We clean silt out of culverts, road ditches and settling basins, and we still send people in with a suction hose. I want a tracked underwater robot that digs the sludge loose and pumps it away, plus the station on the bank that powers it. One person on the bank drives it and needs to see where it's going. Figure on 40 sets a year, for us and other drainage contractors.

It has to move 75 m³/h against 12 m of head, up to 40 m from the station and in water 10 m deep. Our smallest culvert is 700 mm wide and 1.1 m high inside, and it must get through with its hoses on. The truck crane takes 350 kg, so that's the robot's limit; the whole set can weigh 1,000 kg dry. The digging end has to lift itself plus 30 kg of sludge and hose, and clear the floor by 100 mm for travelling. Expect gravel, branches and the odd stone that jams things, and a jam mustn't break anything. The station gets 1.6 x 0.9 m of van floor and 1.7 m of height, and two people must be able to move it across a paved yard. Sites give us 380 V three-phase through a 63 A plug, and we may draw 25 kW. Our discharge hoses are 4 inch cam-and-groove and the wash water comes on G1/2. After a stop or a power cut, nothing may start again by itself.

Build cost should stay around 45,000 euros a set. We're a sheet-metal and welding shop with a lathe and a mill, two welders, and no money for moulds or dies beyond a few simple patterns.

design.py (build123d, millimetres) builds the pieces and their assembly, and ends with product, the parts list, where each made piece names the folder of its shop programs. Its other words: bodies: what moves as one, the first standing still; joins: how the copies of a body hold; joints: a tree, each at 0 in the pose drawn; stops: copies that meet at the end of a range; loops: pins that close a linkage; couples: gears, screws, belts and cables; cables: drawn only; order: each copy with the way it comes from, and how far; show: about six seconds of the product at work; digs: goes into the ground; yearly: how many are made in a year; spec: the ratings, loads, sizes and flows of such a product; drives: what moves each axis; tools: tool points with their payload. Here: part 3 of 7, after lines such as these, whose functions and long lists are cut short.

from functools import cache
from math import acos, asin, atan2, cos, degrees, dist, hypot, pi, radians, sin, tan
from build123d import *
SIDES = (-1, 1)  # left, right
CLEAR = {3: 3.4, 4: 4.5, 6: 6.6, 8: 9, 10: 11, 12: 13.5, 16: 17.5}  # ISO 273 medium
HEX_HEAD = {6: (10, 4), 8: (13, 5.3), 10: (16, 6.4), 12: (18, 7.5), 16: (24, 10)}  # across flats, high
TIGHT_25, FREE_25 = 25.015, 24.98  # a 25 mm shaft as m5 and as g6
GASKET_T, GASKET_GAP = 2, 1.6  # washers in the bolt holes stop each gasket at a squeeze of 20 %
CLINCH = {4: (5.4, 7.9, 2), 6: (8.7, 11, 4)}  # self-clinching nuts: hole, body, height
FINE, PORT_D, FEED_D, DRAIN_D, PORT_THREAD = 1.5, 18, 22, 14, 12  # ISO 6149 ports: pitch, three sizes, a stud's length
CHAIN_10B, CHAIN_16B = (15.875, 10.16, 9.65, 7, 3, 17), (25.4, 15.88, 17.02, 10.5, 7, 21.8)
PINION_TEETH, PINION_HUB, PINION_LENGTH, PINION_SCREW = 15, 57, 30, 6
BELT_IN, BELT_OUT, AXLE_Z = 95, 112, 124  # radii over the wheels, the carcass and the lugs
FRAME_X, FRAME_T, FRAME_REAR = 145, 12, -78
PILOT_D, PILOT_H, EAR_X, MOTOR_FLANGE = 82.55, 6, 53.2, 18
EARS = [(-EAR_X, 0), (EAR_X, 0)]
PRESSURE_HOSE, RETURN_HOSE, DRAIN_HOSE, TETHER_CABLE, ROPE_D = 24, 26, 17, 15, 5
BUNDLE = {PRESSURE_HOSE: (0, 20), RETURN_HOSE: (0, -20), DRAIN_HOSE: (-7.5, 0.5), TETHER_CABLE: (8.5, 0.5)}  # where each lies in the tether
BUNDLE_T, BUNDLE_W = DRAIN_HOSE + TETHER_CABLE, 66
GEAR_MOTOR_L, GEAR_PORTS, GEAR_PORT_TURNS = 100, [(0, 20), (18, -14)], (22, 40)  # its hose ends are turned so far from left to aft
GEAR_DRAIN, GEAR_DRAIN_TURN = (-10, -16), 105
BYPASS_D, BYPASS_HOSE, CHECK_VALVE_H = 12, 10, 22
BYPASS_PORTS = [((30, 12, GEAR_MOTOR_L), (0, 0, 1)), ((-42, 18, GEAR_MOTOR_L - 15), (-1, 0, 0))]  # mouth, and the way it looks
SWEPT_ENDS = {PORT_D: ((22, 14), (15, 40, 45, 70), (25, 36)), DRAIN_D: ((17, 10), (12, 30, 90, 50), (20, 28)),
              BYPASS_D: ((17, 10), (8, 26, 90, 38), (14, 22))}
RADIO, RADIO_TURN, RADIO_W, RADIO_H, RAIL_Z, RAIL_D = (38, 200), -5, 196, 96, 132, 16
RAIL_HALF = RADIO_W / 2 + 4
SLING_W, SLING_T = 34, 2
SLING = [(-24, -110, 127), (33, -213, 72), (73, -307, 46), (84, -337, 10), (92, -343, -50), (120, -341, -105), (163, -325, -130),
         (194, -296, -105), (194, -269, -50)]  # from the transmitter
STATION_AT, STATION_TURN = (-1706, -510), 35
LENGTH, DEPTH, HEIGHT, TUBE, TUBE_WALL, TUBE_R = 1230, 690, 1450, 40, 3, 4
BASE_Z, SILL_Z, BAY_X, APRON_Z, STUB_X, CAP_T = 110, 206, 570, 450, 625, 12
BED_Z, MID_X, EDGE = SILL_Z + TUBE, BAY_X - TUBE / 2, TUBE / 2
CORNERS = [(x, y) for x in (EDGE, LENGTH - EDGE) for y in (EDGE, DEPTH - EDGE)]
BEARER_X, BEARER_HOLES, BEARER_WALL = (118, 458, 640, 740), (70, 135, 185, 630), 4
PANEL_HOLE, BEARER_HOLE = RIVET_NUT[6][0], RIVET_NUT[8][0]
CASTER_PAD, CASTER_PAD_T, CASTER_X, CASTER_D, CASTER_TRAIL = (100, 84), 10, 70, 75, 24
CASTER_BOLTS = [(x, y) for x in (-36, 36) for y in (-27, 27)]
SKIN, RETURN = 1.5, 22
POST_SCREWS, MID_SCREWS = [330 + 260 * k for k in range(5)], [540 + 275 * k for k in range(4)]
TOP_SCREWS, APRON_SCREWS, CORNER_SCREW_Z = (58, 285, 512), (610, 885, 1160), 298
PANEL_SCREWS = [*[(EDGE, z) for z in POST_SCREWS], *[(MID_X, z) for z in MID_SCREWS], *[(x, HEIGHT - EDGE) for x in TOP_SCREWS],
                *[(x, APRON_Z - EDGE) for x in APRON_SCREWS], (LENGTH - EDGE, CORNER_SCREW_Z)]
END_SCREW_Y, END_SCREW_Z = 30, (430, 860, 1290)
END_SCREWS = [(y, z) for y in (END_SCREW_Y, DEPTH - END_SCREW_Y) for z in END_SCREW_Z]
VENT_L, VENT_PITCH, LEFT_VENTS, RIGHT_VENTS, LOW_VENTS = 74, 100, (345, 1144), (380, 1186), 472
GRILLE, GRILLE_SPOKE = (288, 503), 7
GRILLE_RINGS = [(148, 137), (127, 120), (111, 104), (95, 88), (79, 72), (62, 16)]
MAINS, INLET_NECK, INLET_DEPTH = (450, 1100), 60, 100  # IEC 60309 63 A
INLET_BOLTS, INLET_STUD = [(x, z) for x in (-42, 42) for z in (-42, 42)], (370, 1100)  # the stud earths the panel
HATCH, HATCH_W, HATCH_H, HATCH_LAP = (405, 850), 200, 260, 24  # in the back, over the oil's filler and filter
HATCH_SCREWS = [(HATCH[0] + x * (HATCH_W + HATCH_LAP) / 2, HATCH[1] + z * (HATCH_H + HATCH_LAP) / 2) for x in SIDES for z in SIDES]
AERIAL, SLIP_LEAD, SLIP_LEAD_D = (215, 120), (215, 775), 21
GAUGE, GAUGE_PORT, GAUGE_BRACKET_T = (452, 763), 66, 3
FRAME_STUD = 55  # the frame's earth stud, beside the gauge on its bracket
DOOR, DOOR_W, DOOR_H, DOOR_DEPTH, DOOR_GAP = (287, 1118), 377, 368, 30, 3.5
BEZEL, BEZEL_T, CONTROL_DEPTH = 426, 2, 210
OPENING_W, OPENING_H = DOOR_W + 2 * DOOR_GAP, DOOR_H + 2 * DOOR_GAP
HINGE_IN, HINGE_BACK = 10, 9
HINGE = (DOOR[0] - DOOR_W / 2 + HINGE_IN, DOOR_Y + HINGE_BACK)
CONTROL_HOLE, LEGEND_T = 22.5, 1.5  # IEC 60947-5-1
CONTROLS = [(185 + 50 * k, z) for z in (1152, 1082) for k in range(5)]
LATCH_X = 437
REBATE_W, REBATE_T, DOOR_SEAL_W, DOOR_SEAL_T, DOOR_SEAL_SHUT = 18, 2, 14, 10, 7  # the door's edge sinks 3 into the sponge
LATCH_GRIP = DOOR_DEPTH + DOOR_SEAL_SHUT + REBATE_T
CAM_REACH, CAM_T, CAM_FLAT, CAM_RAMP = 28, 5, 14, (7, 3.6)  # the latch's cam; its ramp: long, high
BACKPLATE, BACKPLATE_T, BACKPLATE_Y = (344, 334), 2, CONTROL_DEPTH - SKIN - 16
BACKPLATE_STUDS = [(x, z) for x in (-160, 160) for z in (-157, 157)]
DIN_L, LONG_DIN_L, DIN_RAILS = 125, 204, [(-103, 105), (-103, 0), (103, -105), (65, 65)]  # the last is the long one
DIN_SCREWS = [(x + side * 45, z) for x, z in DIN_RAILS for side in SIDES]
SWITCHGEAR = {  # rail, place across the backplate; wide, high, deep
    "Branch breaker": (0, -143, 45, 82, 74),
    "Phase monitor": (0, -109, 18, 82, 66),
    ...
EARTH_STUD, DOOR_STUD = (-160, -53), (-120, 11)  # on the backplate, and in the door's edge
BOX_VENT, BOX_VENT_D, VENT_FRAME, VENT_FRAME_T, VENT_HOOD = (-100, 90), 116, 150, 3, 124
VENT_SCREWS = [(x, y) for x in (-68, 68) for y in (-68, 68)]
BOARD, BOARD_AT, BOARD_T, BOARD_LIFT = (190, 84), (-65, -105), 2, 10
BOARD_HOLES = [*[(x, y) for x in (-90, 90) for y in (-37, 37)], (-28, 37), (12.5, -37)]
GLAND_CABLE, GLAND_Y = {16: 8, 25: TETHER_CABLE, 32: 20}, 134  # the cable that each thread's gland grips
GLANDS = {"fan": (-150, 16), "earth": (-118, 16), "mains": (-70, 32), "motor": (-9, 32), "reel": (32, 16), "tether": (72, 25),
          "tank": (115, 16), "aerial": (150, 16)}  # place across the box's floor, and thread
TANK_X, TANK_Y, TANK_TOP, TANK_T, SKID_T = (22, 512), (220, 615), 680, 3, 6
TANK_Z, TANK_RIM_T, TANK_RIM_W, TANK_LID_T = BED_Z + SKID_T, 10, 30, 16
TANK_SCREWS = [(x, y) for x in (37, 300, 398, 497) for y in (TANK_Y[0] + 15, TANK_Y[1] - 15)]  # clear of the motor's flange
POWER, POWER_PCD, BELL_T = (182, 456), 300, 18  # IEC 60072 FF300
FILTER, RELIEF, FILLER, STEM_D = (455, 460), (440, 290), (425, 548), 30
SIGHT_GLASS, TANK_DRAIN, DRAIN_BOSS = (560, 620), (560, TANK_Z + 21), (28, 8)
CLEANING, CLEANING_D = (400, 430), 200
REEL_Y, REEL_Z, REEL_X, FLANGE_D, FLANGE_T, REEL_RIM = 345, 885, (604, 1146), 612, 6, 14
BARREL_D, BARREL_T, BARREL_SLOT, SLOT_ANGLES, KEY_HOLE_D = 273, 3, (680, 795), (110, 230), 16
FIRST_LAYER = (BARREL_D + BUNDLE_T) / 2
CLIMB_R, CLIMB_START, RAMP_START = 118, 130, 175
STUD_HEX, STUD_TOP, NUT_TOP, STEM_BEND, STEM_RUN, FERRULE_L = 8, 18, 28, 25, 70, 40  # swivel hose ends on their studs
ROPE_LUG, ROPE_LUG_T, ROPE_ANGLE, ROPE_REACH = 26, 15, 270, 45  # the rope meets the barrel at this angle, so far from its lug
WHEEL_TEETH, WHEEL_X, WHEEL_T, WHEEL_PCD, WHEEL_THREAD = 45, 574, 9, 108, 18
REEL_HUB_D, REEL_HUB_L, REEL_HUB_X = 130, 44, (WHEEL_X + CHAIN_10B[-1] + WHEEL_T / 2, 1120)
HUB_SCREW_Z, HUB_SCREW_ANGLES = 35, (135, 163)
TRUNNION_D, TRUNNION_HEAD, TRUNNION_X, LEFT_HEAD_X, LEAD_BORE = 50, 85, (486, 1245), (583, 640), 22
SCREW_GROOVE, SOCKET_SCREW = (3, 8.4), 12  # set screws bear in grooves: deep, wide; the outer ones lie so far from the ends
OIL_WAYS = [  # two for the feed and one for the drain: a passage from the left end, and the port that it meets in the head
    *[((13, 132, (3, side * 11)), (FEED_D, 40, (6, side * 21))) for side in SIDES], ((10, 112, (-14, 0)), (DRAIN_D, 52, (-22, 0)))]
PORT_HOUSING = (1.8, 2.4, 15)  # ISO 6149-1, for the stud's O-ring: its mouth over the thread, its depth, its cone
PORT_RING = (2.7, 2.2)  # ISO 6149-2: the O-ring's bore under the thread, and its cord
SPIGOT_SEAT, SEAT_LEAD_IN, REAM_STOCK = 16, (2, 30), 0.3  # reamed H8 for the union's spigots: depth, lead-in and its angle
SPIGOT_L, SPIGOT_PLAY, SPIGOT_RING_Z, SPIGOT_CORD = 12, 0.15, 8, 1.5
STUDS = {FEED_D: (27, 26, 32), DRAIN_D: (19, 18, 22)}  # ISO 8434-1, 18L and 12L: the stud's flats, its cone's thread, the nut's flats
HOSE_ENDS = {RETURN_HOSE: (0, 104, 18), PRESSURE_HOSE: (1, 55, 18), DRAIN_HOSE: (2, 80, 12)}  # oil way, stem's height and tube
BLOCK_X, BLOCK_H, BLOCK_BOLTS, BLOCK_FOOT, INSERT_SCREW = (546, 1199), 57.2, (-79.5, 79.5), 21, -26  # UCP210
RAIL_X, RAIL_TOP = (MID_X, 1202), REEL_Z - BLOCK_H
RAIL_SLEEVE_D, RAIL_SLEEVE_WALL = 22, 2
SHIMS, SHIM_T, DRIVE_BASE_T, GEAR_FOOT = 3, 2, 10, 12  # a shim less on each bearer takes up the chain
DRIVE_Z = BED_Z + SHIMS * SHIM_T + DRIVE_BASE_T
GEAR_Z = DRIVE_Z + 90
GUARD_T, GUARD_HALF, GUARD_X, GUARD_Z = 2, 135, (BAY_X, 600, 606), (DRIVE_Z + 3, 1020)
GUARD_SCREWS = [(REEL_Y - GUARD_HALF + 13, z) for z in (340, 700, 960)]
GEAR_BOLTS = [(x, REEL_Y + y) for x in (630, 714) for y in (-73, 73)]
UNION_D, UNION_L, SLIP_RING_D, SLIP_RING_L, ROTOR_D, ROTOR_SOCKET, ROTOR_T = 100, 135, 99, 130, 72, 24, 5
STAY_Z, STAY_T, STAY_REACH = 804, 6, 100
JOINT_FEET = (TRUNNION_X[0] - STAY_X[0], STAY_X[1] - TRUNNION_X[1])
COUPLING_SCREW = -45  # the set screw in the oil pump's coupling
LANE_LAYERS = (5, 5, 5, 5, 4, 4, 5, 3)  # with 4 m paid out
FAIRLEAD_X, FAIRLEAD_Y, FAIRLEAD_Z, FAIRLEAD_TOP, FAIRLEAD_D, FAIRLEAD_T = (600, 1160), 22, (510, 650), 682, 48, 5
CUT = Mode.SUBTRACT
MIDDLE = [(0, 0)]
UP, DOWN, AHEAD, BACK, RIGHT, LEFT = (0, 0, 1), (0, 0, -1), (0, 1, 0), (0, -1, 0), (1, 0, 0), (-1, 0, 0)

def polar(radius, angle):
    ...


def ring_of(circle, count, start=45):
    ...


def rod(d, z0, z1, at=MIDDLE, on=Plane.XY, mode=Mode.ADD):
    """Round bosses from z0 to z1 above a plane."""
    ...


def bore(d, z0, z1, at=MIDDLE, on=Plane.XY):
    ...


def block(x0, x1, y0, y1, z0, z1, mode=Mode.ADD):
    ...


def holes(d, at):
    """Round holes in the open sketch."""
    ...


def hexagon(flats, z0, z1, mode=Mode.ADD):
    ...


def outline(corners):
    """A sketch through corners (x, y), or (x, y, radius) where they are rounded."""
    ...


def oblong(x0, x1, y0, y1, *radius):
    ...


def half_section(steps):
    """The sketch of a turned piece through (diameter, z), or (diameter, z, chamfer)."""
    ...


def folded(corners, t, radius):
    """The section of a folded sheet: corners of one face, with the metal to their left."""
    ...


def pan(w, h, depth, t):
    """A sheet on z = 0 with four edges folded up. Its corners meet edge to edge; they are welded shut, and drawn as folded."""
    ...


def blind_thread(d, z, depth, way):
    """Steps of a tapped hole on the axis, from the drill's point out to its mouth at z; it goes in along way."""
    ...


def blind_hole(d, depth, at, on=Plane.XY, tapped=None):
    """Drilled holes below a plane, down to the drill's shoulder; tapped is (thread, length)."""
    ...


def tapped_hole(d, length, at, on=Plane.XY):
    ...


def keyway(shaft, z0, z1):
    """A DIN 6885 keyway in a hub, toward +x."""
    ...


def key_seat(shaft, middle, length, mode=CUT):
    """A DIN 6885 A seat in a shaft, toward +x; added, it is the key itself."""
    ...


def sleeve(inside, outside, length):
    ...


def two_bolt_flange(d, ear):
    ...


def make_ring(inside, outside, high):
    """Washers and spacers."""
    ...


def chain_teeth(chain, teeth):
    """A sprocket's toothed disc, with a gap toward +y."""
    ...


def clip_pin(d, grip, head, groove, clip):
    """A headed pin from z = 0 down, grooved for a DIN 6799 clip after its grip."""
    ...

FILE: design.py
def make_gear_motor():
    """Flange face on z = 0, shaft down; two ports, the drain and the anti-cavitation line's two ports in its end cover."""
    with BuildPart() as motor:
        extrude(two_bolt_flange(96, 26), MOTOR_FLANGE)
        extrude(oblong(-42, 42, -52, 52, 26), GEAR_MOTOR_L)
        rod(PILOT_D, -PILOT_H, 0)
        rod(14, GEAR_MOTOR_L, GEAR_MOTOR_L + 7, [(x, y) for x in (-24, 24) for y in (-36, 36)])
        bore(CLEAR[10], 0, MOTOR_FLANGE, EARS)
        bore(PORT_D, GEAR_MOTOR_L - 14, GEAR_MOTOR_L, GEAR_PORTS)
        bore(DRAIN_D, GEAR_MOTOR_L - 14, GEAR_MOTOR_L, [GEAR_DRAIN])
        for mouth, out in BYPASS_PORTS:
            bore(BYPASS_D, -PORT_THREAD - 2, 0, on=Plane(mouth, z_dir=out))
        bore(19.1, -PILOT_H, 40)
        bore(26.2, 19.9, 30.1)
    return motor.part


def make_gear_motor_shaft():
    with BuildPart() as shaft:
        rod(19, -31, 39)
        rod(26, 20, 30)
        key_seat(19, -19, 20, Mode.ADD)
    return shaft.part


def make_check_valve():
    """It lets oil from its port on top to its stud at -z only; ball, spring and passage are left off."""
    with BuildPart() as valve:
        hexagon(17, 0, CHECK_VALVE_H)
        rod(BYPASS_D, -PORT_THREAD, 0)
        bore(BYPASS_D, CHECK_VALVE_H - PORT_THREAD - 2, CHECK_VALVE_H)
    return valve.part


def swept_tip(d):
    """The plane in which the hose leaves a swept hose end."""
    _, rise, bend, reach = SWEPT_ENDS[d][1]
    return Plane(Pos(0, 0, rise) * Rot(0, -bend, 0)).offset(reach)


def make_swept_elbow(d):
    """A hose end that rises from z = 0 and bends over toward -x; its stem swivels in the hexagon."""
    (flats, high), (tube, rise, _, _), (ferrule, length) = SWEPT_ENDS[d]
    with BuildPart() as elbow:
        hexagon(flats, 0, high)
        rod(d, -PORT_THREAD, 0)
        with BuildLine() as path:
            FilletPolyline((0, 0, 0), (0, 0, rise), swept_tip(d).offset(-length / 2).origin, radius=1.5 * tube)
        with BuildSketch():
            Circle(tube / 2)
        sweep(path=path.line)
        rod(ferrule, -length, 0, on=swept_tip(d))
    return elbow.part


# Transmitter


def make_transmitter():
    with BuildPart() as case:
        loft([Plane.XY.offset(z) * oblong(-w / 2, w / 2, -w / 2, w / 2, 12) for z, w in ((0, RADIO_W - 36), (58, RADIO_W - 8))])
        extrude(Plane.XY.offset(58) * oblong(-RADIO_W / 2, RADIO_W / 2, -RADIO_W / 2, RADIO_W / 2, 14), RADIO_H - 58)
        block(-RADIO_W / 2, 4 - RADIO_W / 2, -55, 35, 63, 88, CUT)
    return case.part


def make_transmitter_panel():
    """Two levers, a row of switches, the stop button, and the screen for the cameras."""
    with BuildPart() as panel:
        extrude(oblong(-84, 84, -84, 84, 10), 3)
        with Locations((-45, 20, 3), (45, 20, 3)):
            Cone(22, 7, 14, align=(Align.CENTER, Align.CENTER, Align.MIN))
        rod(16, 17, 38, [(-45, 20), (45, 20)])
        rod(7, 3, 22, [(x, -74) for x in (-60, -30, 0, 30, 60)])
        extrude(oblong(-48, 48, -64, -5, 3), 8)
        block(-43, 43, -60, -9, 7, 8, CUT)
        rod(26, 3, 20, [(0, 58)])
    return panel.part


def make_transmitter_rail():
    half = RAIL_HALF
    with BuildPart() as rail:
        with BuildSketch(Plane((0, -half, RAIL_Z), z_dir=RIGHT)):
            Circle(RAIL_D / 2)
        sweep(path=(Pos(0, 0, RAIL_Z) * oblong(-half, half, -half, half, 18)).wire())
        for side in SIDES:
            for y in (-72, 72):
                block(side * (half - 10), side * (half + 1), y - 6, y + 6, RADIO_H, RAIL_Z)
    return rail.part


def make_sling():
    """The transmitter's webbing: looped round the guard rail, it hangs over the stern."""
    path = Spline(*SLING, tangents=[(0, -0.87, -0.5), (0, 0.4, 0.9)])
    sections, across = [], Vector(RIGHT)
    for k in range(21):
        way = path % (k / 20)
        across = (across - way * across.dot(way)).normalized()
        sections.append(Plane(path @ (k / 20), x_dir=across, z_dir=way) * oblong(-SLING_W / 2, SLING_W / 2, -SLING_T / 2, SLING_T / 2, 0.5))
    loop, x = [(-RAIL_HALF, RAIL_Z)], SLING[0][0]
    with BuildPart() as sling:
        loft(sections)
        rod(RAIL_D + 2 * SLING_T, x - SLING_W / 2 - 2, x + SLING_W / 2 + 2, loop, Plane.YZ)
        bore(RAIL_D + 0.1, x - SLING_W, x + SLING_W, loop, Plane.YZ)
    return sling.part

# Station frame


def tube(length, drilled=(), wall=TUBE_WALL):
    """Square tube along z. drilled: (diameter, the way the face looks, offset across it, place along the tube)."""
    with BuildPart() as piece:
        with BuildSketch():
            RectangleRounded(TUBE, TUBE, TUBE_R)
            RectangleRounded(TUBE - 2 * wall, TUBE - 2 * wall, max(TUBE_R - wall, 0.5), mode=CUT)
        extrude(amount=length)
        for d, way, offset, along in drilled:
            bore(d, EDGE - wall, EDGE, on=Plane((offset * abs(way[1]), offset * abs(way[0]), along), z_dir=way))
    return piece.part


def corner_post(end, face):
    drilled = [(PANEL_HOLE, face, 0, z - BASE_Z) for z in (POST_SCREWS if end == LEFT else [CORNER_SCREW_Z])]
    drilled += [(PANEL_HOLE, end, face[1] * (EDGE - END_SCREW_Y), z - BASE_Z) for z in END_SCREW_Z]
    return tube(HEIGHT - CAP_T - BASE_Z, drilled)


def make_front_left_post():
    return corner_post(LEFT, BACK)


def make_back_left_post():
    return corner_post(LEFT, AHEAD)


def make_front_right_post():
    return corner_post(RIGHT, BACK)


def make_back_right_post():
    return corner_post(RIGHT, AHEAD)


def make_middle_post():
    return tube(HEIGHT - TUBE - BED_Z, [(PANEL_HOLE, RIGHT, 0, z - BED_Z) for z in MID_SCREWS])


def make_stub_post():
    return tube(SILL_Z - BASE_Z - TUBE)


def make_long_rail():
    return tube(LENGTH - 2 * TUBE)


def make_top_rail():
    return tube(LENGTH - 2 * TUBE, [(PANEL_HOLE, RIGHT, 0, x - TUBE) for x in TOP_SCREWS])


def make_apron_rail():
    return tube(LENGTH - TUBE - BAY_X, [(PANEL_HOLE, RIGHT, 0, x - BAY_X) for x in APRON_SCREWS])


def make_cross_rail():
    return tube(DEPTH - 2 * TUBE)


def make_bearer():
    return tube(DEPTH - 2 * TUBE, [(BEARER_HOLE, RIGHT, 0, y - TUBE) for y in BEARER_HOLES], BEARER_WALL)


def bearing_rail(offset):
    return tube(DEPTH - 2 * TUBE, [(RAIL_SLEEVE_D + 0.2, way, offset, REEL_Y + y - TUBE) for way in (LEFT, RIGHT) for y in BLOCK_BOLTS])


def make_left_bearing_rail():
    return bearing_rail(BLOCK_X[0] - RAIL_X[0])


def make_right_bearing_rail():
    return bearing_rail(BLOCK_X[1] - RAIL_X[1])


def make_rail_sleeve():
    """It keeps a pillow block's bolt from crushing the rail."""
    return make_ring(RAIL_SLEEVE_D - 2 * RAIL_SLEEVE_WALL, RAIL_SLEEVE_D, TUBE)


def make_corner_cap():
    with BuildPart() as cap:
        with BuildSketch():
            RectangleRounded(TUBE - TUBE_WALL, TUBE - TUBE_WALL, 2)
            holes(12, MIDDLE)
        extrude(amount=CAP_T)
    return cap.part


def make_caster_pad():
    with BuildPart() as pad:
        with BuildSketch():
            RectangleRounded(*CASTER_PAD, TUBE_R)
            holes(8, CASTER_BOLTS)
        extrude(amount=CASTER_PAD_T)
    return pad.part


CASTER_Z = BASE_Z - CASTER_PAD_T - 4


def make_caster_plate():
    with BuildPart() as plate:
        extrude(Plane.XY.offset(CASTER_Z) * oblong(-47, 47, -38, 38, 8), 4)
        bore(CLEAR[8], CASTER_Z, CASTER_Z + 4, CASTER_BOLTS)
        rod(19.9, CASTER_Z - 12, CASTER_Z)
        rod(30, CASTER_Z - 12, CASTER_Z - 8)
    return plate.part


def make_caster_fork():
    """On the floor, trailing toward -y, with its brake's pedal."""
    axle, crown = CASTER_D / 2, CASTER_Z - 16
    with BuildPart() as fork:
        rod(58, crown - 2, CASTER_Z - 0.05)
        bore(20, CASTER_Z - 12, CASTER_Z)
        bore(30.1, CASTER_Z - 12.05, CASTER_Z - 7.95)
        leg = outline([(-CASTER_TRAIL - 13, axle - 12, 11), (-CASTER_TRAIL + 12, axle - 12, 11), (19, crown), (-19, crown),
                       (-CASTER_TRAIL - 13, axle + 20, 10)])
        for x in (-20.5, 17.5):
            extrude(Plane.YZ.offset(x) * leg, 3)
        rod(11.9, -24, 24, [(-CASTER_TRAIL, axle)], Plane.YZ)
        extrude(Plane.YZ * folded([(-78, crown - 2), (-52, crown - 10), (-22, crown - 2)], 3, 6), 15, both=True)
    return fork.part


def make_caster_wheel():
    with BuildPart() as wheel:
        revolve(half_section([(12, -17), (24, -17), (28, -10), (52, -10), (56, -15), (CASTER_D, -15, 3), (CASTER_D, 15, 3), (56, 15),
                              (52, 10), (28, 10), (24, 17), (12, 17)]))
    return wheel.part


def make_eye_bolt():
    with BuildPart() as eye:
        rod(30, 0, 8)
        rod(12, -20, 0)
        with Locations(Pos(0, 0, 28) * Rot(90, 0, 0)):
            Torus(20, 5)
    return eye.part


# Panels


def vents(middle, row, pitch=42, rows=8, high=11):
    with BuildSketch() as slots:
        with Locations((middle, row)), GridLocations(VENT_PITCH, pitch, 4, rows):
            Rectangle(VENT_L, high)
    return slots.sketch


def long_panel():
    """It covers the machinery bay and the apron under the reel, and returns round the left post."""
    with BuildPart() as panel:
        extrude(Plane.XY.offset(SILL_Z) * folded([(-SKIN, RETURN), (-SKIN, -SKIN), (LENGTH, -SKIN)], SKIN, SKIN), HEIGHT - SILL_Z)
        block(BAY_X, LENGTH, -SKIN, 0, APRON_Z + 2, HEIGHT, CUT)
        bore(CLEAR[6], 0, SKIN, PANEL_SCREWS, Plane.XZ)
    return panel.part


def make_front_panel():
    with BuildPart() as panel:
        add(long_panel())
        with BuildSketch(Plane.XZ):
            with Locations(GRILLE):
                for outer, inner in GRILLE_RINGS:
                    Circle(outer)
                    Circle(inner, mode=CUT)
                with PolarLocations(0, 4, angular_range=180):
                    Rectangle(2 * GRILLE_RINGS[0][0] + 10, GRILLE_SPOKE, mode=CUT)
            with Locations(GAUGE):
                Circle(GAUGE_PORT / 2)
            with Locations(DOOR):
                Rectangle(OPENING_W + 2 * SKIN + 0.6, OPENING_H + 2 * SKIN + 0.6)
        extrude(amount=SKIN, mode=CUT)
    return panel.part


def make_back_panel():
    with BuildPart() as panel:
        add(mirror(long_panel(), Plane.XZ, mode=Mode.PRIVATE))
        bore(INLET_NECK + 1, -SKIN, 0, [MAINS], Plane.XZ)
        bore(CLEAR[6], -SKIN, 0, [(MAINS[0] + x, MAINS[1] + z) for x, z in INLET_BOLTS], Plane.XZ)
        bore(6, -SKIN, 0, [INLET_STUD], Plane.XZ)
        bore(CLINCH[6][0], -SKIN, 0, HATCH_SCREWS, Plane.XZ)
        extrude(Plane.XZ * hatch_plan(0), -SKIN, mode=CUT)
    return panel.part


def hatch_plan(lap):
    (x, z), w, h = HATCH, HATCH_W / 2 + lap, HATCH_H / 2 + lap
    return oblong(x - w, x + w, z - h, z + h, 10)


def make_hatch():
    with BuildPart() as hatch:
        extrude(hatch_plan(HATCH_LAP), SKIN)
        bore(CLEAR[6], 0, SKIN, HATCH_SCREWS)
    return hatch.part


def make_left_panel():
    with BuildPart() as panel:
        with BuildSketch():
            add(oblong(RETURN + 2, DEPTH - RETURN - 2, SILL_Z, HEIGHT - TUBE - 4, 2))
            holes(CLEAR[6], END_SCREWS)
        extrude(amount=SKIN)
        extrude(vents(*LEFT_VENTS), SKIN, mode=CUT)
        extrude(vents(LEFT_VENTS[0], LOW_VENTS, 28, 9, 6), SKIN, mode=CUT)
    return panel.part


def make_right_panel():
    with BuildPart() as panel:
        section = folded([(-15, -SKIN), (SKIN, -SKIN), (SKIN, DEPTH + SKIN), (-15, DEPTH + SKIN)], SKIN, SKIN)
        extrude(Plane.XY.offset(SILL_Z) * section, HEIGHT - SILL_Z)
        for y in (-SKIN, DEPTH - 3):
            block(-15, SKIN, y, y + SKIN + 3, SILL_Z, APRON_Z + 4, CUT)
        bore(CLEAR[6], 0, SKIN, END_SCREWS, Plane.YZ)
        extrude(Plane.YZ * vents(*RIGHT_VENTS), SKIN, mode=CUT)
        half = SLIP_RING_D / 2 + 4  # round the slip ring and its stay
        extrude(Plane.YZ * oblong(REEL_Y - half, REEL_Y + half, STAY_Z - 8, REEL_Z + half, 30), SKIN, mode=CUT)
        bore(SLIP_LEAD_D, 0, SKIN, [SLIP_LEAD], Plane.YZ)
    return panel.part


def make_roof():
    with BuildPart() as roof:
        section = folded([(LENGTH, SKIN), (-SKIN, SKIN), (-SKIN, -TUBE - 2)], SKIN, SKIN)
        extrude(Plane.XZ.offset(-RETURN - 2) * section, -(DEPTH - 2 * RETURN - 4))
        block(3, LENGTH, 0, DEPTH, 0, SKIN)
        bore(CLEAR[12], 0, SKIN, CORNERS)
        bore(16.5, 0, SKIN, [AERIAL])
    return roof.part


def make_aerial():
    with BuildPart() as aerial:
        revolve(half_section([(0, -PORT_THREAD), (16, -PORT_THREAD), (16, 0), (48, 0), (48, 14, 5), (0, 14)]))
    return aerial.part


def make_mains_inlet():
    """Its flange on z = 0; toward -z its terminals lie under a cover with a cable gland."""
    with BuildPart() as inlet:
        extrude(oblong(-53, 53, -53, 53, 8), 6)
        revolve(half_section([(0, -INLET_DEPTH), (35, -INLET_DEPTH, 3), (35, -78), (INLET_NECK, -78, 6), (INLET_NECK, 6), (84, 6), (84, 70),
                              (71, 70), (71, 12), (0, 12)]))
        rod(8, 12, 55, ring_of(36, 4))
        bore(CLEAR[6], 0, 6, INLET_BOLTS)
    return inlet.part


def make_gauge_bracket():
    with BuildPart() as bracket:
        with BuildSketch():
            add(oblong(-24, BAY_X - 8 - GAUGE[0], -20, 20, 4))
            holes(PORT_D + 0.5, MIDDLE)
            holes(6, [(FRAME_STUD, 0)])
        extrude(amount=GAUGE_BRACKET_T)
    return bracket.part


def make_gauge():
    with BuildPart() as gauge:
        revolve(half_section([(0, -16), (PORT_D, -16), (PORT_D, 0), (63, 0, 2), (63, 30, 1), (56, 30), (56, 27), (0, 27)]))
    return gauge.part


# Control box; its door's pieces lie with z into the station and x toward the station's left


def on_door(x, z):
    return DOOR[0] - x, z - DOOR[1]


def make_bezel():
    with BuildPart() as bezel:
        with BuildSketch():
            RectangleRounded(BEZEL, BEZEL, 2)
            Rectangle(OPENING_W, OPENING_H, mode=CUT)
        extrude(amount=BEZEL_T)
    return bezel.part


def make_control_box():
    """Top, back and floor: its back on z = 0, open toward the station's front. Its sides are welded on."""
    top = OPENING_H / 2 + SKIN
    with BuildPart() as box:
        extrude(Plane.YZ * folded([(-top, CONTROL_DEPTH), (-top, 0), (top, 0), (top, CONTROL_DEPTH)], SKIN, SKIN), OPENING_W / 2, both=True)
        bore(8.7, 0, SKIN, BACKPLATE_STUDS)
        bore(6.2, -top, top, [(HINGE[0] - DOOR[0], CONTROL_DEPTH - SKIN - HINGE[1])], Plane.XZ)
        for x, d in GLANDS.values():
            bore(d + 0.5, 0, top, [(x, CONTROL_DEPTH - SKIN - GLAND_Y)], Plane.XZ)
    return box.part


def make_box_side():
    """The left one stands on its head, with its opening at the top."""
    top = OPENING_H / 2 + SKIN
    with BuildPart() as side:
        with BuildSketch():
            add(outline([(-top, 0, 2 * SKIN), (top, 0, 2 * SKIN), (top, CONTROL_DEPTH), (-top, CONTROL_DEPTH)]))
            holes(BOX_VENT_D, [BOX_VENT])
            holes(CLINCH[4][0], [(BOX_VENT[0] + x, BOX_VENT[1] + y) for x, y in VENT_SCREWS])
        extrude(amount=SKIN)
    return side.part


def make_box_filter(deep, fan=False):
    """A slotted hood on z = 0; its filter mat is left off."""
    half = VENT_HOOD / 2
    with BuildPart() as hood:
        extrude(oblong(-VENT_FRAME / 2, VENT_FRAME / 2, -VENT_FRAME / 2, VENT_FRAME / 2, 5), VENT_FRAME_T)
        extrude(oblong(-half, half, -half, half, 12), deep)
        bore(BOX_VENT_D, 0, deep - 2)
        with Locations((0, 0, deep)), GridLocations(10, 1, 9, 1):
            Box(6, 76, 4, mode=CUT)
        bore(CLEAR[4], 0, VENT_FRAME_T, VENT_SCREWS)
        if fan:
            rod(44, 0, 25)
            block(-half, half, -3, 3, 0, 3)
            with Locations((0, 0, 15)), PolarLocations(36, 5), Locations(Rot(30, 0, 0)):
                Box(36, 26, 1.5)
    return hood.part


def door_frame(play, wide, t):
    with BuildPart() as frame:
        with BuildSketch():
            Rectangle(OPENING_W - 2 * play, OPENING_H - 2 * play)
            RectangleRounded(OPENING_W - 2 * wide, OPENING_H - 2 * wide, 2, mode=CUT)
        extrude(amount=t)
    return frame.part


def make_door_rebate():
    """Welded in all round; it carries the door's seal, and the latch's cam draws behind it."""
    return door_frame(0, REBATE_W, REBATE_T)


def make_door_seal():
    return door_frame(0.5, DOOR_SEAL_W + 0.5, DOOR_SEAL_T)


def make_door():
    with BuildPart() as door:
        pan(DOOR_W, DOOR_H, DOOR_DEPTH, SKIN)
        bore(CONTROL_HOLE, 0, SKIN, [on_door(*c) for c in CONTROLS])
        bore(PORT_D + 0.5, 0, SKIN, [on_door(LATCH_X, DOOR[1])])
        bore(6.2, -DOOR_H / 2, DOOR_H / 2, [(DOOR_W / 2 - HINGE_IN, HINGE_BACK)], Plane.XZ)
        bore(6, 0, DOOR_W / 2, [DOOR_STUD], Plane.YZ)
    return door.part


DOOR_PIN_GRIP = 2 * SKIN + DOOR_GAP + 0.3


def make_door_pin():
    return clip_pin(6, DOOR_PIN_GRIP, 10, 5, 0.7)


def make_latch_body():
    """It goes through the door along +z."""
    with BuildPart() as latch:
        extrude(oblong(-12, 12, -43, 43, 6), -6)
        rod(PORT_D, 0, LATCH_GRIP - 0.2)
        bore(8.1, -6, LATCH_GRIP)
        rod(13, -8, -6, [(0, -27)])
        block(-0.8, 0.8, -31, -23, -8, -6, CUT)
    return latch.part


def make_latch_handle():
    with BuildPart() as handle:
        extrude(Plane.XY.offset(-6.1) * oblong(-7, 7, -9, 36, 5), -6)
        rod(8, -6.1, LATCH_GRIP + CAM_T)
    return handle.part


def make_latch_cam():
    """Its face is ramped all round: it rides onto the rebate and draws the door into its seal."""
    (run_out, rise), half = CAM_RAMP, CAM_FLAT / 2
    wide = half + run_out
    with BuildPart() as cam:
        face = Plane.XY.offset(LATCH_GRIP) * oblong(-CAM_REACH, half, -half, half, 3)
        rim = Plane.XY.offset(LATCH_GRIP + rise) * oblong(-CAM_REACH - run_out, wide, -wide, wide, 3 + run_out)
        loft([face, rim], ruled=True)
        extrude(rim, CAM_T - rise)
        bore(8, LATCH_GRIP, LATCH_GRIP + CAM_T)
    return cam.part


def make_control_head(selector=False):
    """It goes through legend plate and door along +z."""
    with BuildPart() as head:
        revolve(half_section([(0, 14), (22, 14), (22, 0), (30, 0), (30, -9, 2), (23, -9), (23, -15 + 4 * selector, 1.5),
                              (0, -15 + 4 * selector)]))
        if selector:
            block(-3, 3, -12, 12, -23, -9)
    return head.part


def make_legend_plate():
    with BuildPart() as plate:
        with BuildSketch():
            add(oblong(-15, 15, -15, 30, 2))
            holes(CONTROL_HOLE, MIDDLE)
        extrude(amount=LEGEND_T)
    return plate.part


def make_contact_block():
    with BuildPart() as contacts:
        rod(30, 0, 12)
        block(-15, 15, -20, 20, 12, 42)
        bore(22, 0, 12)
    return contacts.part


def make_backplate():
    with BuildPart() as plate:
        with BuildSketch():
            RectangleRounded(*BACKPLATE, 4)
            holes(CLEAR[6], BACKPLATE_STUDS)
            holes(CLINCH[4][0], DIN_SCREWS)
            holes(6, [EARTH_STUD])
            holes(4.2, [(BOARD_AT[0] + x, BOARD_AT[1] + y) for x, y in BOARD_HOLES])
        extrude(amount=BACKPLATE_T)
    return plate.part


def make_din_rail(length):
    """EN 60715 TH 35-7.5."""
    with BuildPart() as rail:
        extrude(Plane.YZ * outline([(-17.5, 7.5), (-17.5, 6.5), (-13.5, 6.5), (-13.5, 0), (13.5, 0), (13.5, 6.5), (17.5, 6.5), (17.5, 7.5),
                                    (12.5, 7.5), (12.5, 1), (-12.5, 1), (-12.5, 7.5)]), length / 2, both=True)
        bore(CLEAR[4], 0, 1, [(x - DIN_RAILS[0][0], 0) for x, _ in DIN_SCREWS[:2]])
    return rail.part


def make_rail_device(name):
    """Switchgear whose two spring legs snap over the rail's flanges."""
    wide, high, deep = SWITCHGEAR[name][2:]
    leg = [(17.5, 22), (17.5, 6.5), (16.9, 6.5), (16.9, 5.8), (18, 4), (19, 4), (19, 22)]
    with BuildPart() as device:
        block(-wide / 2, wide / 2, -high / 2, high / 2, 7.5, deep - 18)
        block(-wide / 2, wide / 2, -22, 22, deep - 18, deep)
        for side in SIDES:
            block(-wide / 2, wide / 2, side * 16.5, side * 21, 7.5, 22, CUT)
            extrude(Plane.YZ * outline([(side * y, z) for y, z in leg[::side]]), wide / 2, both=True)
    return device.part


def make_driver_board():
    with BuildPart() as board:
        with BuildSketch():
            Rectangle(*BOARD)
            holes(3.2, BOARD_HOLES)
        extrude(amount=BOARD_T)
    return board.part


# Power unit


def make_tank_half():
    """One wall and half the floor, about the tank's middle."""
    half = (TANK_Y[1] - TANK_Y[0]) / 2
    with BuildPart() as tank:
        extrude(Plane.YZ * folded([(-half, TANK_TOP), (-half, TANK_Z), (0, TANK_Z)], TANK_T, 4), (TANK_X[1] - TANK_X[0]) / 2, both=True)
    return tank.part


def tank_section(top):
    y0, y1, z = TANK_Y[0] + TANK_T, TANK_Y[1] - TANK_T, TANK_Z + TANK_T
    return outline([(y0, z, 4), (y1, z, 4), (y1, top), (y0, top)])


def make_tank_end():
    with BuildPart() as end:
        with BuildSketch():
            add(tank_section(TANK_TOP))
            holes(PORT_D + 0.5, [SIGHT_GLASS])
            holes(DRAIN_BOSS[0] + 0.3, [TANK_DRAIN])
            holes(CLEANING_D, [CLEANING])
        extrude(amount=TANK_T)
    return end.part


def make_tank_baffle():
    with BuildPart() as baffle:
        with BuildSketch():
            add(tank_section(TANK_TOP - 120))
            holes(60, [(TANK_Y[1] - 70, TANK_Z + 55)])
        extrude(amount=TANK_T)
    return baffle.part


def make_tank_skid():
    with BuildPart() as skid:
        with BuildSketch():
            add(oblong(-20, 20, BEARER_HOLES[2] - 14, BEARER_HOLES[3] + 14, 4))
            holes(CLEAR[8], [(0, y) for y in BEARER_HOLES[2:]])
        extrude(amount=SKID_T)
    return skid.part


def tank_rim(t, screw_hole):
    with BuildPart() as rim:
        with BuildSketch():
            add(oblong(*TANK_X, *TANK_Y, 2))
            add(oblong(TANK_X[0] + TANK_RIM_W, TANK_X[1] - TANK_RIM_W, TANK_Y[0] + TANK_RIM_W, TANK_Y[1] - TANK_RIM_W, 10), mode=CUT)
            holes(screw_hole, TANK_SCREWS)
        extrude(amount=t)
    return rim.part


def make_tank_rim():
    return tank_rim(TANK_RIM_T, 8)


def make_tank_gasket():
    return tank_rim(GASKET_T, 16.5)


POWER_BOLTS = [(POWER[0] + x, POWER[1] + y) for x, y in ring_of(POWER_PCD, 4)]


def make_tank_lid():
    with BuildPart() as lid:
        with BuildSketch():
            add(oblong(*TANK_X, *TANK_Y, 2))
            holes(256, [POWER])
            holes(16, POWER_BOLTS)
            holes(CLEAR[8], TANK_SCREWS)
            holes(STEM_D, [FILTER, RELIEF, FILLER])
        extrude(amount=TANK_LID_T)
    return lid.part


def make_bell_housing():
    with BuildPart() as bell:
        revolve(half_section([(102, -150), (170, -150), (254, -20), (254, 0), (350, 0), (350, BELL_T), (250.1, BELL_T), (250.1, 10),
                              (236, 10), (236, -18), (160, -136), (102, -136)]))
        bore(CLEAR[16], 0, BELL_T, ring_of(POWER_PCD, 4))
    return bell.part


def make_oil_pump():
    """With its suction strainer."""
    with BuildPart() as pump:
        extrude(Plane.XY.offset(-150) * oblong(-80, 80, -85, 85, 35), -200)
        rod(101.6, -150, -140)
        rod(50, -370, -350)
        rod(110, -435, -370)
        bore(25.1, -200, -140)
        bore(36.2, -180.1, -169.9)
    return pump.part


def make_oil_pump_shaft():
    with BuildPart() as shaft:
        rod(FREE_25, -199, -96)
        rod(36, -180, -170)
        key_seat(25, -115, 32, Mode.ADD)
    return shaft.part


def make_drive_coupling():
    with BuildPart() as coupling:
        revolve(half_section([(25, -132), (95, -132, 2), (95, -20, 2), (48, -20), (48, -94), (25, -94)]))
        keyway(25, -132, -94)
        keyway(48, -94, -20)
        bore(10, -48, 0, [(0, COUPLING_SCREW)], Plane.YZ)
    return coupling.part


def make_power_motor():
    """IEC 180L V1, flange face on z = 0."""
    with BuildPart() as motor:
        revolve(half_section([(48.1, -5), (250, -5), (250, 0), (350, 0), (350, 15), (250, 15), (250, 90), (300, 110), (300, 490),
                              (336, 490), (336, 600), (280, 635), (0, 635), (0, 80), (48.1, 80)]))
        bore(64.2, 29.9, 50.1)
        with Locations((0, 0, 300)), PolarLocations(157, 24):
            Box(22, 5, 380)
        block(140, 230, -70, 70, 330, 445)
        bore(CLEAR[16], 0, 15, ring_of(POWER_PCD, 4))
    return motor.part


def make_power_shaft():
    with BuildPart() as shaft:
        rod(48, -110, 79)
        rod(64, 30, 50)
        key_seat(48, -58, 90, Mode.ADD)
    return shaft.part


def make_lid_fitting(d, high, below):
    """Return filter, relief valve or filler breather, on an M30 x 2 stem."""
    with BuildPart() as fitting:
        revolve(half_section([(0, -below), (26, -below), (26, -14), (STEM_D, -14), (STEM_D, 0), (44, 0), (44, 12), (d, 12, 2), (d, high, 5),
                              (0, high)]))
    return fitting.part


def make_level_glass():
    with BuildPart() as glass:
        hexagon(27, 0, 9)
        rod(PORT_D, -12, 0)
    return glass.part


def make_cleaning_cover():
    """With the gasket in its rim, and the sealed bolt that draws it against its bar."""
    with BuildPart() as cover:
        revolve(half_section([(0, -TANK_T - 12), (12, -TANK_T - 12), (12, 5), (150, 5), (CLEANING_D - 4, 0), (CLEANING_D + 30, 0),
                              (CLEANING_D + 30, 3), (CLEANING_D, 3), (152, 8), (0, 8)]))
        hexagon(HEX_HEAD[12][0], 8, 8 + HEX_HEAD[12][1])
    return cover.part


def make_cover_bar():
    with BuildPart() as bar:
        block(-CLEANING_D / 2 - 20, CLEANING_D / 2 + 20, -15, 15, -TANK_T - 12, -TANK_T)
        bore(12, -TANK_T - 12, -TANK_T)
    return bar.part


def make_cooler():
    """Core, fan and finger guard, standing on two feet."""
    x, z = GRILLE
    with BuildPart() as cooler:
        block(x - 150, x + 150, 95, 160, z - 155, z + 155)
        rod(290, -95, -22, [GRILLE], Plane.XZ)
        bore(276, -80, -22, [GRILLE], Plane.XZ)
        rod(90, -80, -30, [GRILLE], Plane.XZ)
        with Locations(Plane((x, 55, z), z_dir=BACK)), PolarLocations(85, 5), Locations(Rot(25, 0, 0)):
            Box(90, 70, 2)
        with BuildSketch(Plane((x, 24, z), z_dir=BACK)):
            for radius in range(140, 0, -10):
                Circle(radius)
                Circle(radius - 2, mode=CUT)
            with PolarLocations(0, 2, angular_range=180):
                Rectangle(284, 4)
        extrude(amount=2)
        for side, foot in zip(SIDES, BEARER_X):
            block(foot + side * 18, x + side * 144, 52, 155, BED_Z, BED_Z + 4)
            block(x + side * 150, x + side * 144, 95, 155, BED_Z, z)
        bore(CLEAR[8], BED_Z, BED_Z + 4, [(foot, y) for foot in BEARER_X[:2] for y in BEARER_HOLES[:2]])
    return cooler.part


# Reel; its pieces lie about z, which runs along the station


def make_reel_flange():
    with BuildPart() as flange:
        with BuildSketch():
            Circle(FLANGE_D / 2)
            holes(REEL_HUB_D + 0.4, MIDDLE)
        extrude(amount=FLANGE_T)
    return flange.part


def make_reel_rim():
    with BuildPart() as rim:
        Torus((FLANGE_D + REEL_RIM) / 2, REEL_RIM / 2)
    return rim.part


BARREL_L = REEL_X[1] - REEL_X[0] - 2 * FLANGE_T


BARREL_START = REEL_X[0] + FLANGE_T
LANES = [BARREL_START + BARREL_L * (k + 0.5) / len(LANE_LAYERS) for k in range(len(LANE_LAYERS))]
CLIMB = Pos(polar(FIRST_LAYER - CLIMB_R, SLOT_ANGLES[1]))  # the middle of that arc
RAMP_R, RAMP_W = CLIMB_R - BUNDLE_T / 2, BARREL_SLOT[1] - BARREL_SLOT[0] - 1


def sector(radii, span, angles, mode=Mode.ADD):
    start, end = angles
    revolve(Rot(0, 0, start) * (Plane.XZ * oblong(*radii, *span)), revolution_arc=end - start, mode=mode)


def make_reel_barrel():
    """The tether leaves by the slot, through which its ends are fitted; two holes pass a key to the left hub. The seam lies toward +x."""
    with BuildPart() as barrel:
        rod(BARREL_D, 0, BARREL_L)
        bore(BARREL_D - 2 * BARREL_T, 0, BARREL_L)
        sector((BARREL_D / 4, BARREL_D), [z - BARREL_START for z in BARREL_SLOT], SLOT_ANGLES, CUT)
        for angle in HUB_SCREW_ANGLES:
            bore(KEY_HOLE_D, 0, BARREL_D, on=Plane(Pos(0, 0, REEL_HUB_X[0] - BARREL_START) * hub_screw_plane(angle).location))
    return barrel.part


def make_reel_ramp():
    """It carries the tether over the slot's edge, to which its end toward +x is butt-welded."""
    with BuildPart() as ramp:
        sector((RAMP_R - BARREL_T, RAMP_R), (0, RAMP_W), (RAMP_START - SLOT_ANGLES[1], 0))
    return ramp.part


def make_rope_lug():
    """Welded into the corner of barrel and flange, it anchors the strain rope."""
    with BuildPart() as lug:
        with BuildSketch():
            add(outline([(0, 0), (ROPE_LUG, 0), (ROPE_LUG, ROPE_LUG, 10), (0, ROPE_LUG)]))
            holes(8, [(ROPE_LUG / 2, ROPE_LUG / 2)])
        extrude(amount=ROPE_LUG_T)
    return lug.part


def hub_screw_plane(angle, radius=REEL_HUB_D / 2):
    return Plane((*polar(radius, angle), HUB_SCREW_Z), x_dir=UP, z_dir=(*polar(1, angle), 0))


def make_reel_hub():
    """It takes a trunnion's head; the left one carries the chain wheel."""
    with BuildPart() as hub:
        add(sleeve(TRUNNION_HEAD, REEL_HUB_D, REEL_HUB_L))
        tapped_hole(10, WHEEL_THREAD, ring_of(WHEEL_PCD, 4), Plane((0, 0, 0), z_dir=DOWN))
        for angle in HUB_SCREW_ANGLES:
            bore(8, -REEL_HUB_D / 4, 0, on=hub_screw_plane(angle))
    return hub.part


def make_chain_wheel():
    """Plate sprocket, centred on the left trunnion's head."""
    with BuildPart() as wheel:
        chain_teeth(CHAIN_10B, WHEEL_TEETH)
        bore(TRUNNION_HEAD + 0.1, 0, PINION_LENGTH)
        bore(CLEAR[10], 0, PINION_LENGTH, ring_of(WHEEL_PCD, 4))
    return wheel.part


def grooved(d, middle):
    """Steps of the groove in which set screws bear."""
    deep, wide = SCREW_GROOVE
    return [(d, middle - wide / 2), (d - 2 * deep, middle - wide / 2), (d - 2 * deep, middle + wide / 2), (d, middle + wide / 2)]


JOURNAL, HEAD_FIT = TRUNNION_D - 0.02, TRUNNION_HEAD - 0.05


def port_throat(d):
    over, deep, cone = PORT_HOUSING
    return d + over - 2 * deep * tan(radians(cone))


def cone_mouth(d, deep, angle, on):
    """It widens from d, so deep under a plane, at this angle to the axis; below, it runs out at 45 degrees."""
    steps = [(0, -deep - d / 2), (d, -deep), (d + 2 * deep * tan(radians(angle)), 0), (0, 0)]
    add(on.location * Solid.revolve(half_section(steps).face(), 360, Axis.Z), mode=CUT)


def make_left_trunnion():
    """The oil runs through three drilled passages, from the union's spigots to ISO 6149 ports inside the drum."""
    start, (shoulder, end) = TRUNNION_X[0], LEFT_HEAD_X
    with BuildPart() as trunnion:
        revolve(half_section([(0, start), (JOURNAL, start, 2), *grooved(JOURNAL, start + SOCKET_SCREW), (JOURNAL, shoulder),
                              (HEAD_FIT, shoulder, 1), *grooved(HEAD_FIT, REEL_HUB_X[0] + HUB_SCREW_Z), (HEAD_FIT, end, 2), (0, end)]))
        for (d, depth, (x, y)), (port_d, port_depth, mouth) in OIL_WAYS:
            from_union, from_drum = Plane((x, y, start), z_dir=DOWN), Plane((*mouth, end))
            blind_hole(d - REAM_STOCK, depth, MIDDLE, from_union, (d, SPIGOT_SEAT))
            cone_mouth(d, *SEAT_LEAD_IN, from_union)
            blind_hole(port_d - FINE, port_depth, MIDDLE, from_drum, (port_d, PORT_THREAD + 2))
            cone_mouth(port_throat(port_d), *PORT_HOUSING[1:], from_drum)
    return trunnion.part


def make_right_trunnion():
    """Hollow, for the cable."""
    start, shoulder, end = REEL_HUB_X[1], REEL_HUB_X[1] + REEL_HUB_L, TRUNNION_X[1]
    with BuildPart() as trunnion:
        revolve(half_section([(LEAD_BORE, start), (HEAD_FIT, start, 2), *grooved(HEAD_FIT, start + HUB_SCREW_Z), (HEAD_FIT, shoulder, 1),
                              (JOURNAL, shoulder), *grooved(JOURNAL, end - SOCKET_SCREW), (JOURNAL, end, 2), (LEAD_BORE, end)]))
    return trunnion.part


def make_port_stud(d):
    """An ISO 6149-2 stud, undercut for its O-ring; the 24 degree cone and the bore are left off."""
    flats, thread_d, _ = STUDS[d]
    neck = d - PORT_RING[0] + 0.4
    with BuildPart() as stud:
        revolve(half_section([(0, -PORT_THREAD), (d, -PORT_THREAD), (d, -3), (neck, -3), (neck, 0), (thread_d, 0), (thread_d, STUD_TOP),
                              (0, STUD_TOP)]))
        hexagon(flats, 0, STUD_HEX)
    return stud.part


def on_climb(d, angle, back=0):
    """Where a line of the bundle lies on its arc through the slot, or so far back along the tangent there."""
    return (CLIMB * Rot(0, 0, angle) * Pos(CLIMB_R - BUNDLE[d][0], -back)).position

def make_hose_end(d):
    """A swivel nut, and a steel stem that is bent twice, so that the hose starts along the ramp; its bore is left off."""
    oil_way, high, tube = HOSE_ENDS[d]
    port_d, _, mouth = OIL_WAYS[oil_way][1]
    _, thread_d, flats = STUDS[port_d]
    knee, start, end = (on_climb(d, CLIMB_START, back) - Vector(*mouth, -high) for back in (STEM_RUN, FERRULE_L, 0))
    with BuildPart() as hose_end:
        with BuildLine():
            FilletPolyline((0, 0, NUT_TOP), (0, 0, high), knee, end, radius=STEM_BEND)
        with BuildSketch(Plane.XY.offset(NUT_TOP)):
            Circle(tube / 2)
        sweep()
        rod(d + 2, 0, FERRULE_L, on=Plane(start, z_dir=end - start))
        hexagon(flats, STUD_HEX + 2, NUT_TOP)
        bore(thread_d, 0, STUD_TOP)
    return hose_end.part


def make_winding():
    """The tether as it lies on the drum: one solid, hollow where its first turn begins."""
    tops = [FIRST_LAYER + (layers - 1) * BUNDLE_T for layers in LANE_LAYERS]
    half, (v, _) = BUNDLE[PRESSURE_HOSE][1], BUNDLE[DRAIN_HOSE]
    edges = [BARREL_START, *[z + side * half for z in LANES for side in SIDES][1:-1], BARREL_START + BARREL_L]
    with BuildPart() as winding:
        with BuildSketch(Plane.XZ):
            for k, span in enumerate(zip(edges, edges[1:])):
                add(oblong(BARREL_D / 2, min(tops[k // 2], tops[(k + 1) // 2]), *span))
            for lane, top in zip(LANES, tops):
                for d in (PRESSURE_HOSE, RETURN_HOSE):
                    with Locations(*[(top - k * BUNDLE_T, lane - BUNDLE[d][1]) for k in (0, 1)]):
                        Circle(d / 2)
                with Locations((top - v, lane)):
                    Circle(DRAIN_HOSE / 2)
        revolve(axis=Axis.Z)
        sector((BARREL_D / 4, BARREL_D / 2 + BUNDLE_T), (REEL_X[0], BARREL_SLOT[1]), (SLOT_ANGLES[0], 360), CUT)
    return winding.part


def make_pillow_block():
    """UCP210, with its foot toward -y and slots of 20 x 23 for M16."""
    with BuildPart() as housing:
        block(-103, 103, -BLOCK_H, BLOCK_FOOT - BLOCK_H, -30, 30)
        block(-50, 50, -BLOCK_H, 0, -19, 19)
        rod(113, -19, 19)
        bore(62.1, -19, 19)
        bore(90.1, -12.05, 12.05)
        with BuildSketch(Plane.XZ):
            with Locations(*[(x, 0) for x in BLOCK_BOLTS]):
                SlotOverall(23, 20)
        extrude(amount=BLOCK_H, mode=CUT)
    return housing.part


def make_pillow_insert():
    with BuildPart() as insert:
        rod(62, -32.6, 19)
        rod(90, -12, 12)
        bore(TRUNNION_D, -32.6, 19)
        bore(6, 0, 31, [(0, INSERT_SCREW)], Plane.YZ)
    return insert.part


def stator(d, length, foot):
    """The standing part of a rotary joint, beyond a trunnion's end at z = 0, with a foot down to its stay."""
    drop, start = REEL_Z - STAY_Z - STAY_T, ROTOR_T + 1
    with BuildPart() as case:
        rod(d, start, start + length)
        block(-12, 12, -drop, 0, foot - 12, foot + 12)
        bore(44.1, start, length)
        bore(54.1, 39.95, 50.05)
        bore(8, drop - 14, drop, [(0, foot)], Plane.XZ)
    return case.part


def rotor(length):
    """Its socket goes over the trunnion's end, and two set screws hold it in the groove."""
    revolve(half_section([(0, 0), (TRUNNION_D, 0), (TRUNNION_D, -ROTOR_SOCKET), (ROTOR_D, -ROTOR_SOCKET, 1), (ROTOR_D, ROTOR_T),
                          (44, ROTOR_T), (44, 40), (54, 40), (54, 50), (44, 50), (44, length - 1), (0, length - 1)]))
    bore(8, -ROTOR_D / 2, ROTOR_D / 2, [(0, -SOCKET_SCREW)], Plane.YZ)


def make_union_body():
    return stator(UNION_D, UNION_L, JOINT_FEET[0])


def make_union_rotor():
    """Three spigots with O-rings reach into the trunnion's seats; they float 0.3 in the rotor, and are drawn as one with it."""
    with BuildPart() as union:
        rotor(UNION_L)
        for (d, _, (x, y)), _ in OIL_WAYS:
            rod(d - SPIGOT_PLAY, -SPIGOT_L, -1 - SPIGOT_RING_Z, [(-x, y)])
            rod(d - 1.6 * SPIGOT_CORD, -SPIGOT_L, 0, [(-x, y)])
            rod(d - SPIGOT_PLAY, 1 - SPIGOT_RING_Z, 0, [(-x, y)])
    return union.part


def make_slip_ring_case():
    return stator(SLIP_RING_D, SLIP_RING_L, JOINT_FEET[1])


def make_slip_ring_rotor():
    with BuildPart() as ring:
        rotor(SLIP_RING_L)
    return ring.part


def make_union_stay():
    """From a bearing rail at x = 0 it keeps the union, or the slip ring, from turning."""
    with BuildPart() as stay:
        with BuildSketch():
            add(outline([(0, -20), (STAY_REACH + 20, -20, 8), (STAY_REACH + 20, 20, 8), (0, 20)]))
            holes(CLEAR[8], [(STAY_REACH, 0)])
        extrude(amount=STAY_T)
    return stay.part


DRIVE_BASE_BOLTS = [(x, y) for x in BEARER_X[2:] for y in BEARER_HOLES[2:]]


def make_drive_base():
    with BuildPart() as base:
        with BuildSketch():
            add(oblong(WHEEL_X, BEARER_X[3] + 20, BEARER_HOLES[2] - 16, BEARER_HOLES[3] + 16, 6))
            holes(CLEAR[8], DRIVE_BASE_BOLTS)
            holes(8, GEAR_BOLTS)
        extrude(amount=DRIVE_BASE_T)
    return base.part


def make_drive_shim():
    """Its slots are open, so that it slides out from under the loosened bolts."""
    with BuildPart() as shim:
        with BuildSketch():
            add(oblong(-16, 30, BEARER_HOLES[2] - 16, BEARER_HOLES[3] + 16, 3))
            with Locations(*[(-15, y) for y in BEARER_HOLES[2:]]):
                SlotCenterToCenter(30, CLEAR[8], mode=CUT)
        extrude(amount=SHIM_T)
    return shim.part


def make_chain_shield():
    """The guard's left wall, top and back."""
    (x, edge, _), (z0, z1), y0, y1 = GUARD_X, GUARD_Z, REEL_Y - GUARD_HALF, REEL_Y + GUARD_HALF
    relief = 2.5 * GUARD_T
    with BuildPart() as shield:
        extrude(Plane.XY.offset(z0) * folded([(edge, y1), (x, y1), (x, y0)], GUARD_T, GUARD_T), z1 - relief - z0)
        extrude(Plane.XZ.offset(-y0) * folded([(edge, z1), (x, z1), (x, z0)], GUARD_T, GUARD_T), y0 - y1 + relief)
        with BuildSketch(Plane.YZ.offset(x)):  # round the trunnion and the pillow block's foot
            add(oblong(REEL_Y - 105, REEL_Y + 105, RAIL_TOP - 2, RAIL_TOP + BLOCK_FOOT + 2, 2))
            add(oblong(REEL_Y - 46, REEL_Y + 46, RAIL_TOP - 2, REEL_Z + 46, 40))
        extrude(amount=GUARD_T, mode=CUT)
        bore(CLEAR[6], x, x + GUARD_T, GUARD_SCREWS, Plane.YZ)
    return shield.part


def make_chain_cover():
    """The guard's front, which comes off for the chain."""
    x, y, (z0, z1) = BAY_X + GUARD_T, REEL_Y - GUARD_HALF, GUARD_Z
    with BuildPart() as cover:
        extrude(Plane.XY.offset(z0) * folded([(x, y + 24), (x, y), (GUARD_X[1], y)], GUARD_T, GUARD_T), z1 - 2.5 * GUARD_T - z0)
        bore(CLINCH[6][0], x, x + GUARD_T, GUARD_SCREWS, Plane.YZ)
    return cover.part


def make_chain_guard():
    """The guard's right wall, up to the drum's rim."""
    with BuildPart() as guard:
        with BuildSketch():
            add(oblong(REEL_Y - GUARD_HALF, REEL_Y + GUARD_HALF, DRIVE_Z, REEL_Z - 298, 2))
            holes(FLANGE_D + 2 * REEL_RIM + 8, [(REEL_Y, REEL_Z)])
            holes(40, [(REEL_Y, GEAR_Z)])
        extrude(amount=GUARD_T)
    return guard.part


def make_gearmotor():
    z = DRIVE_Z
    with BuildPart() as gear:
        block(616, 728, REEL_Y - 86, REEL_Y + 86, z, z + GEAR_FOOT)
        extrude(Plane.YZ.offset(622) * oblong(REEL_Y - 56, REEL_Y + 56, z + 2, GEAR_Z + 105, 14), 100)
        rod(60, -REEL_Y - 56, -REEL_Y - 96, [(672, GEAR_Z + 63)], Plane.XZ)
        rod(126, -REEL_Y - 96, -REEL_Y - 270, [(672, GEAR_Z + 63)], Plane.XZ)
        block(730, 770, REEL_Y + 120, REEL_Y + 200, GEAR_Z + 30, GEAR_Z + 96)
        bore(CLEAR[8], z, z + GEAR_FOOT, GEAR_BOLTS)
        bore(25.1, 622, 680, [(REEL_Y, GEAR_Z)], Plane.YZ)
        bore(36.2, 649.9, 660.1, [(REEL_Y, GEAR_Z)], Plane.YZ)
    return gear.part


def make_gearmotor_shaft():
    with BuildPart() as shaft:
        rod(FREE_25, WHEEL_X - 1, 679)
        rod(36, 650, 660)
        key_seat(25, WHEEL_X + 17, 32, Mode.ADD)
    return shaft.part


FAIRLEAD_L, FAIRLEAD_BUSH = FAIRLEAD_X[1] - FAIRLEAD_X[0], 4
FAIRLEAD_WALL, FAIRLEAD_AXLE, FAIRLEAD_THREAD, FAIRLEAD_SEAT, FAIRLEAD_SEAT_L = 3, 16, 14, 43, 21
FAIRLEAD_BORE = 16.5  # shut in by its tube, the acetal bush closes by 0.35 when wet and at 70 C


def make_fairlead_bracket():
    """The face of its web on x = 0, its flanges toward -x."""
    reach = FAIRLEAD_X[0] - BAY_X
    with BuildPart() as bracket:
        extrude(Plane.XZ * folded([(-reach, APRON_Z), (0, APRON_Z), (0, FAIRLEAD_TOP), (-reach, FAIRLEAD_TOP)], FAIRLEAD_T, FAIRLEAD_T), 18,
                both=True)
        bore(CLEAR[8], -FAIRLEAD_T, 0, [(0, z) for z in FAIRLEAD_Z], Plane.YZ)
    return bracket.part


def make_fairlead_tube():
    half = FAIRLEAD_L / 2 - FAIRLEAD_BUSH - 0.5
    with BuildPart() as roller:
        rod(FAIRLEAD_D, -half, half)
        bore(FAIRLEAD_D - 2 * FAIRLEAD_WALL, -half, half)
        for side in SIDES:
            bore(FAIRLEAD_SEAT, side * (half - FAIRLEAD_SEAT_L), side * half)
    return roller.part


def make_fairlead_bush():
    d = FAIRLEAD_SEAT + 0.09
    with BuildPart() as bush:
        revolve(half_section([(FAIRLEAD_BORE, -20, 0.5), (d, -20, 1), (d, 0), (FAIRLEAD_D - 1, 0), (FAIRLEAD_D - 1, FAIRLEAD_BUSH, 1),
                              (FAIRLEAD_BORE, FAIRLEAD_BUSH, 0.5)]))
    return bush.part


def make_fairlead_axle():
    half = FAIRLEAD_L / 2
    with BuildPart() as axle:
        revolve(half_section([*blind_thread(8, -half, FAIRLEAD_THREAD, 1), (FAIRLEAD_AXLE, -half), (FAIRLEAD_AXLE, half),
                              *blind_thread(8, half, FAIRLEAD_THREAD, -1)[::-1]]))
    return axle.part


# Where each copy sits


def at(point, z=UP, x=None):
    return Plane(point, x_dir=x or (AHEAD if abs(z[0]) > 0.9 else RIGHT), z_dir=z).location


def sideways(side, x, t=0, y=0, z=0):
    """A plate that is drawn from the side, lying from x to x + t left or right of the middle."""
    return at((x if side > 0 else -x - t, y, z), RIGHT)


def outward(side, x, y=0, z=0):
    return at((side * x, y, z), (side, 0, 0), (0, 0, side))


def inward(side, x, y=0, z=0):
    return at((side * x, y, z), (-side, 0, 0))


def turned(side):
    return Rot(0, 0, 90 - 90 * side)


def on_station(point=(0, 0, 0), z=UP, x=None):
    return STATION * at(point, z, x)


def lifted(seats, z, points=MIDDLE):
    return [seat * Pos(x, y, z) for seat in seats for x, y in points]


def on_rail(name):
    rail, x = SWITCHGEAR[name][:2]
    return [ON_BACKPLATE * Pos(x, DIN_RAILS[rail][1])]


def in_floor(d, inside=False):
    """Seats of the glands of one thread in the control box's floor, or of their nuts."""
    floor = DOOR[1] - OPENING_H / 2 - SKIN * (not inside)
    return [on_station((DOOR[0] + x, GLAND_Y, floor), UP if inside else DOWN) for x, size in GLANDS.values() if size == d]


GASKET_LIE = (GASKET_GAP - GASKET_T) / 2  # a gasket is drawn as cut, midway between its faces
HERE, FLIP = Location(), Rot(180, 0, 0)
STATION = Pos(*STATION_AT) * Rot(0, 0, STATION_TURN)
MOTORS = [outward(side, FRAME_X, 0, AXLE_Z) for side in SIDES]
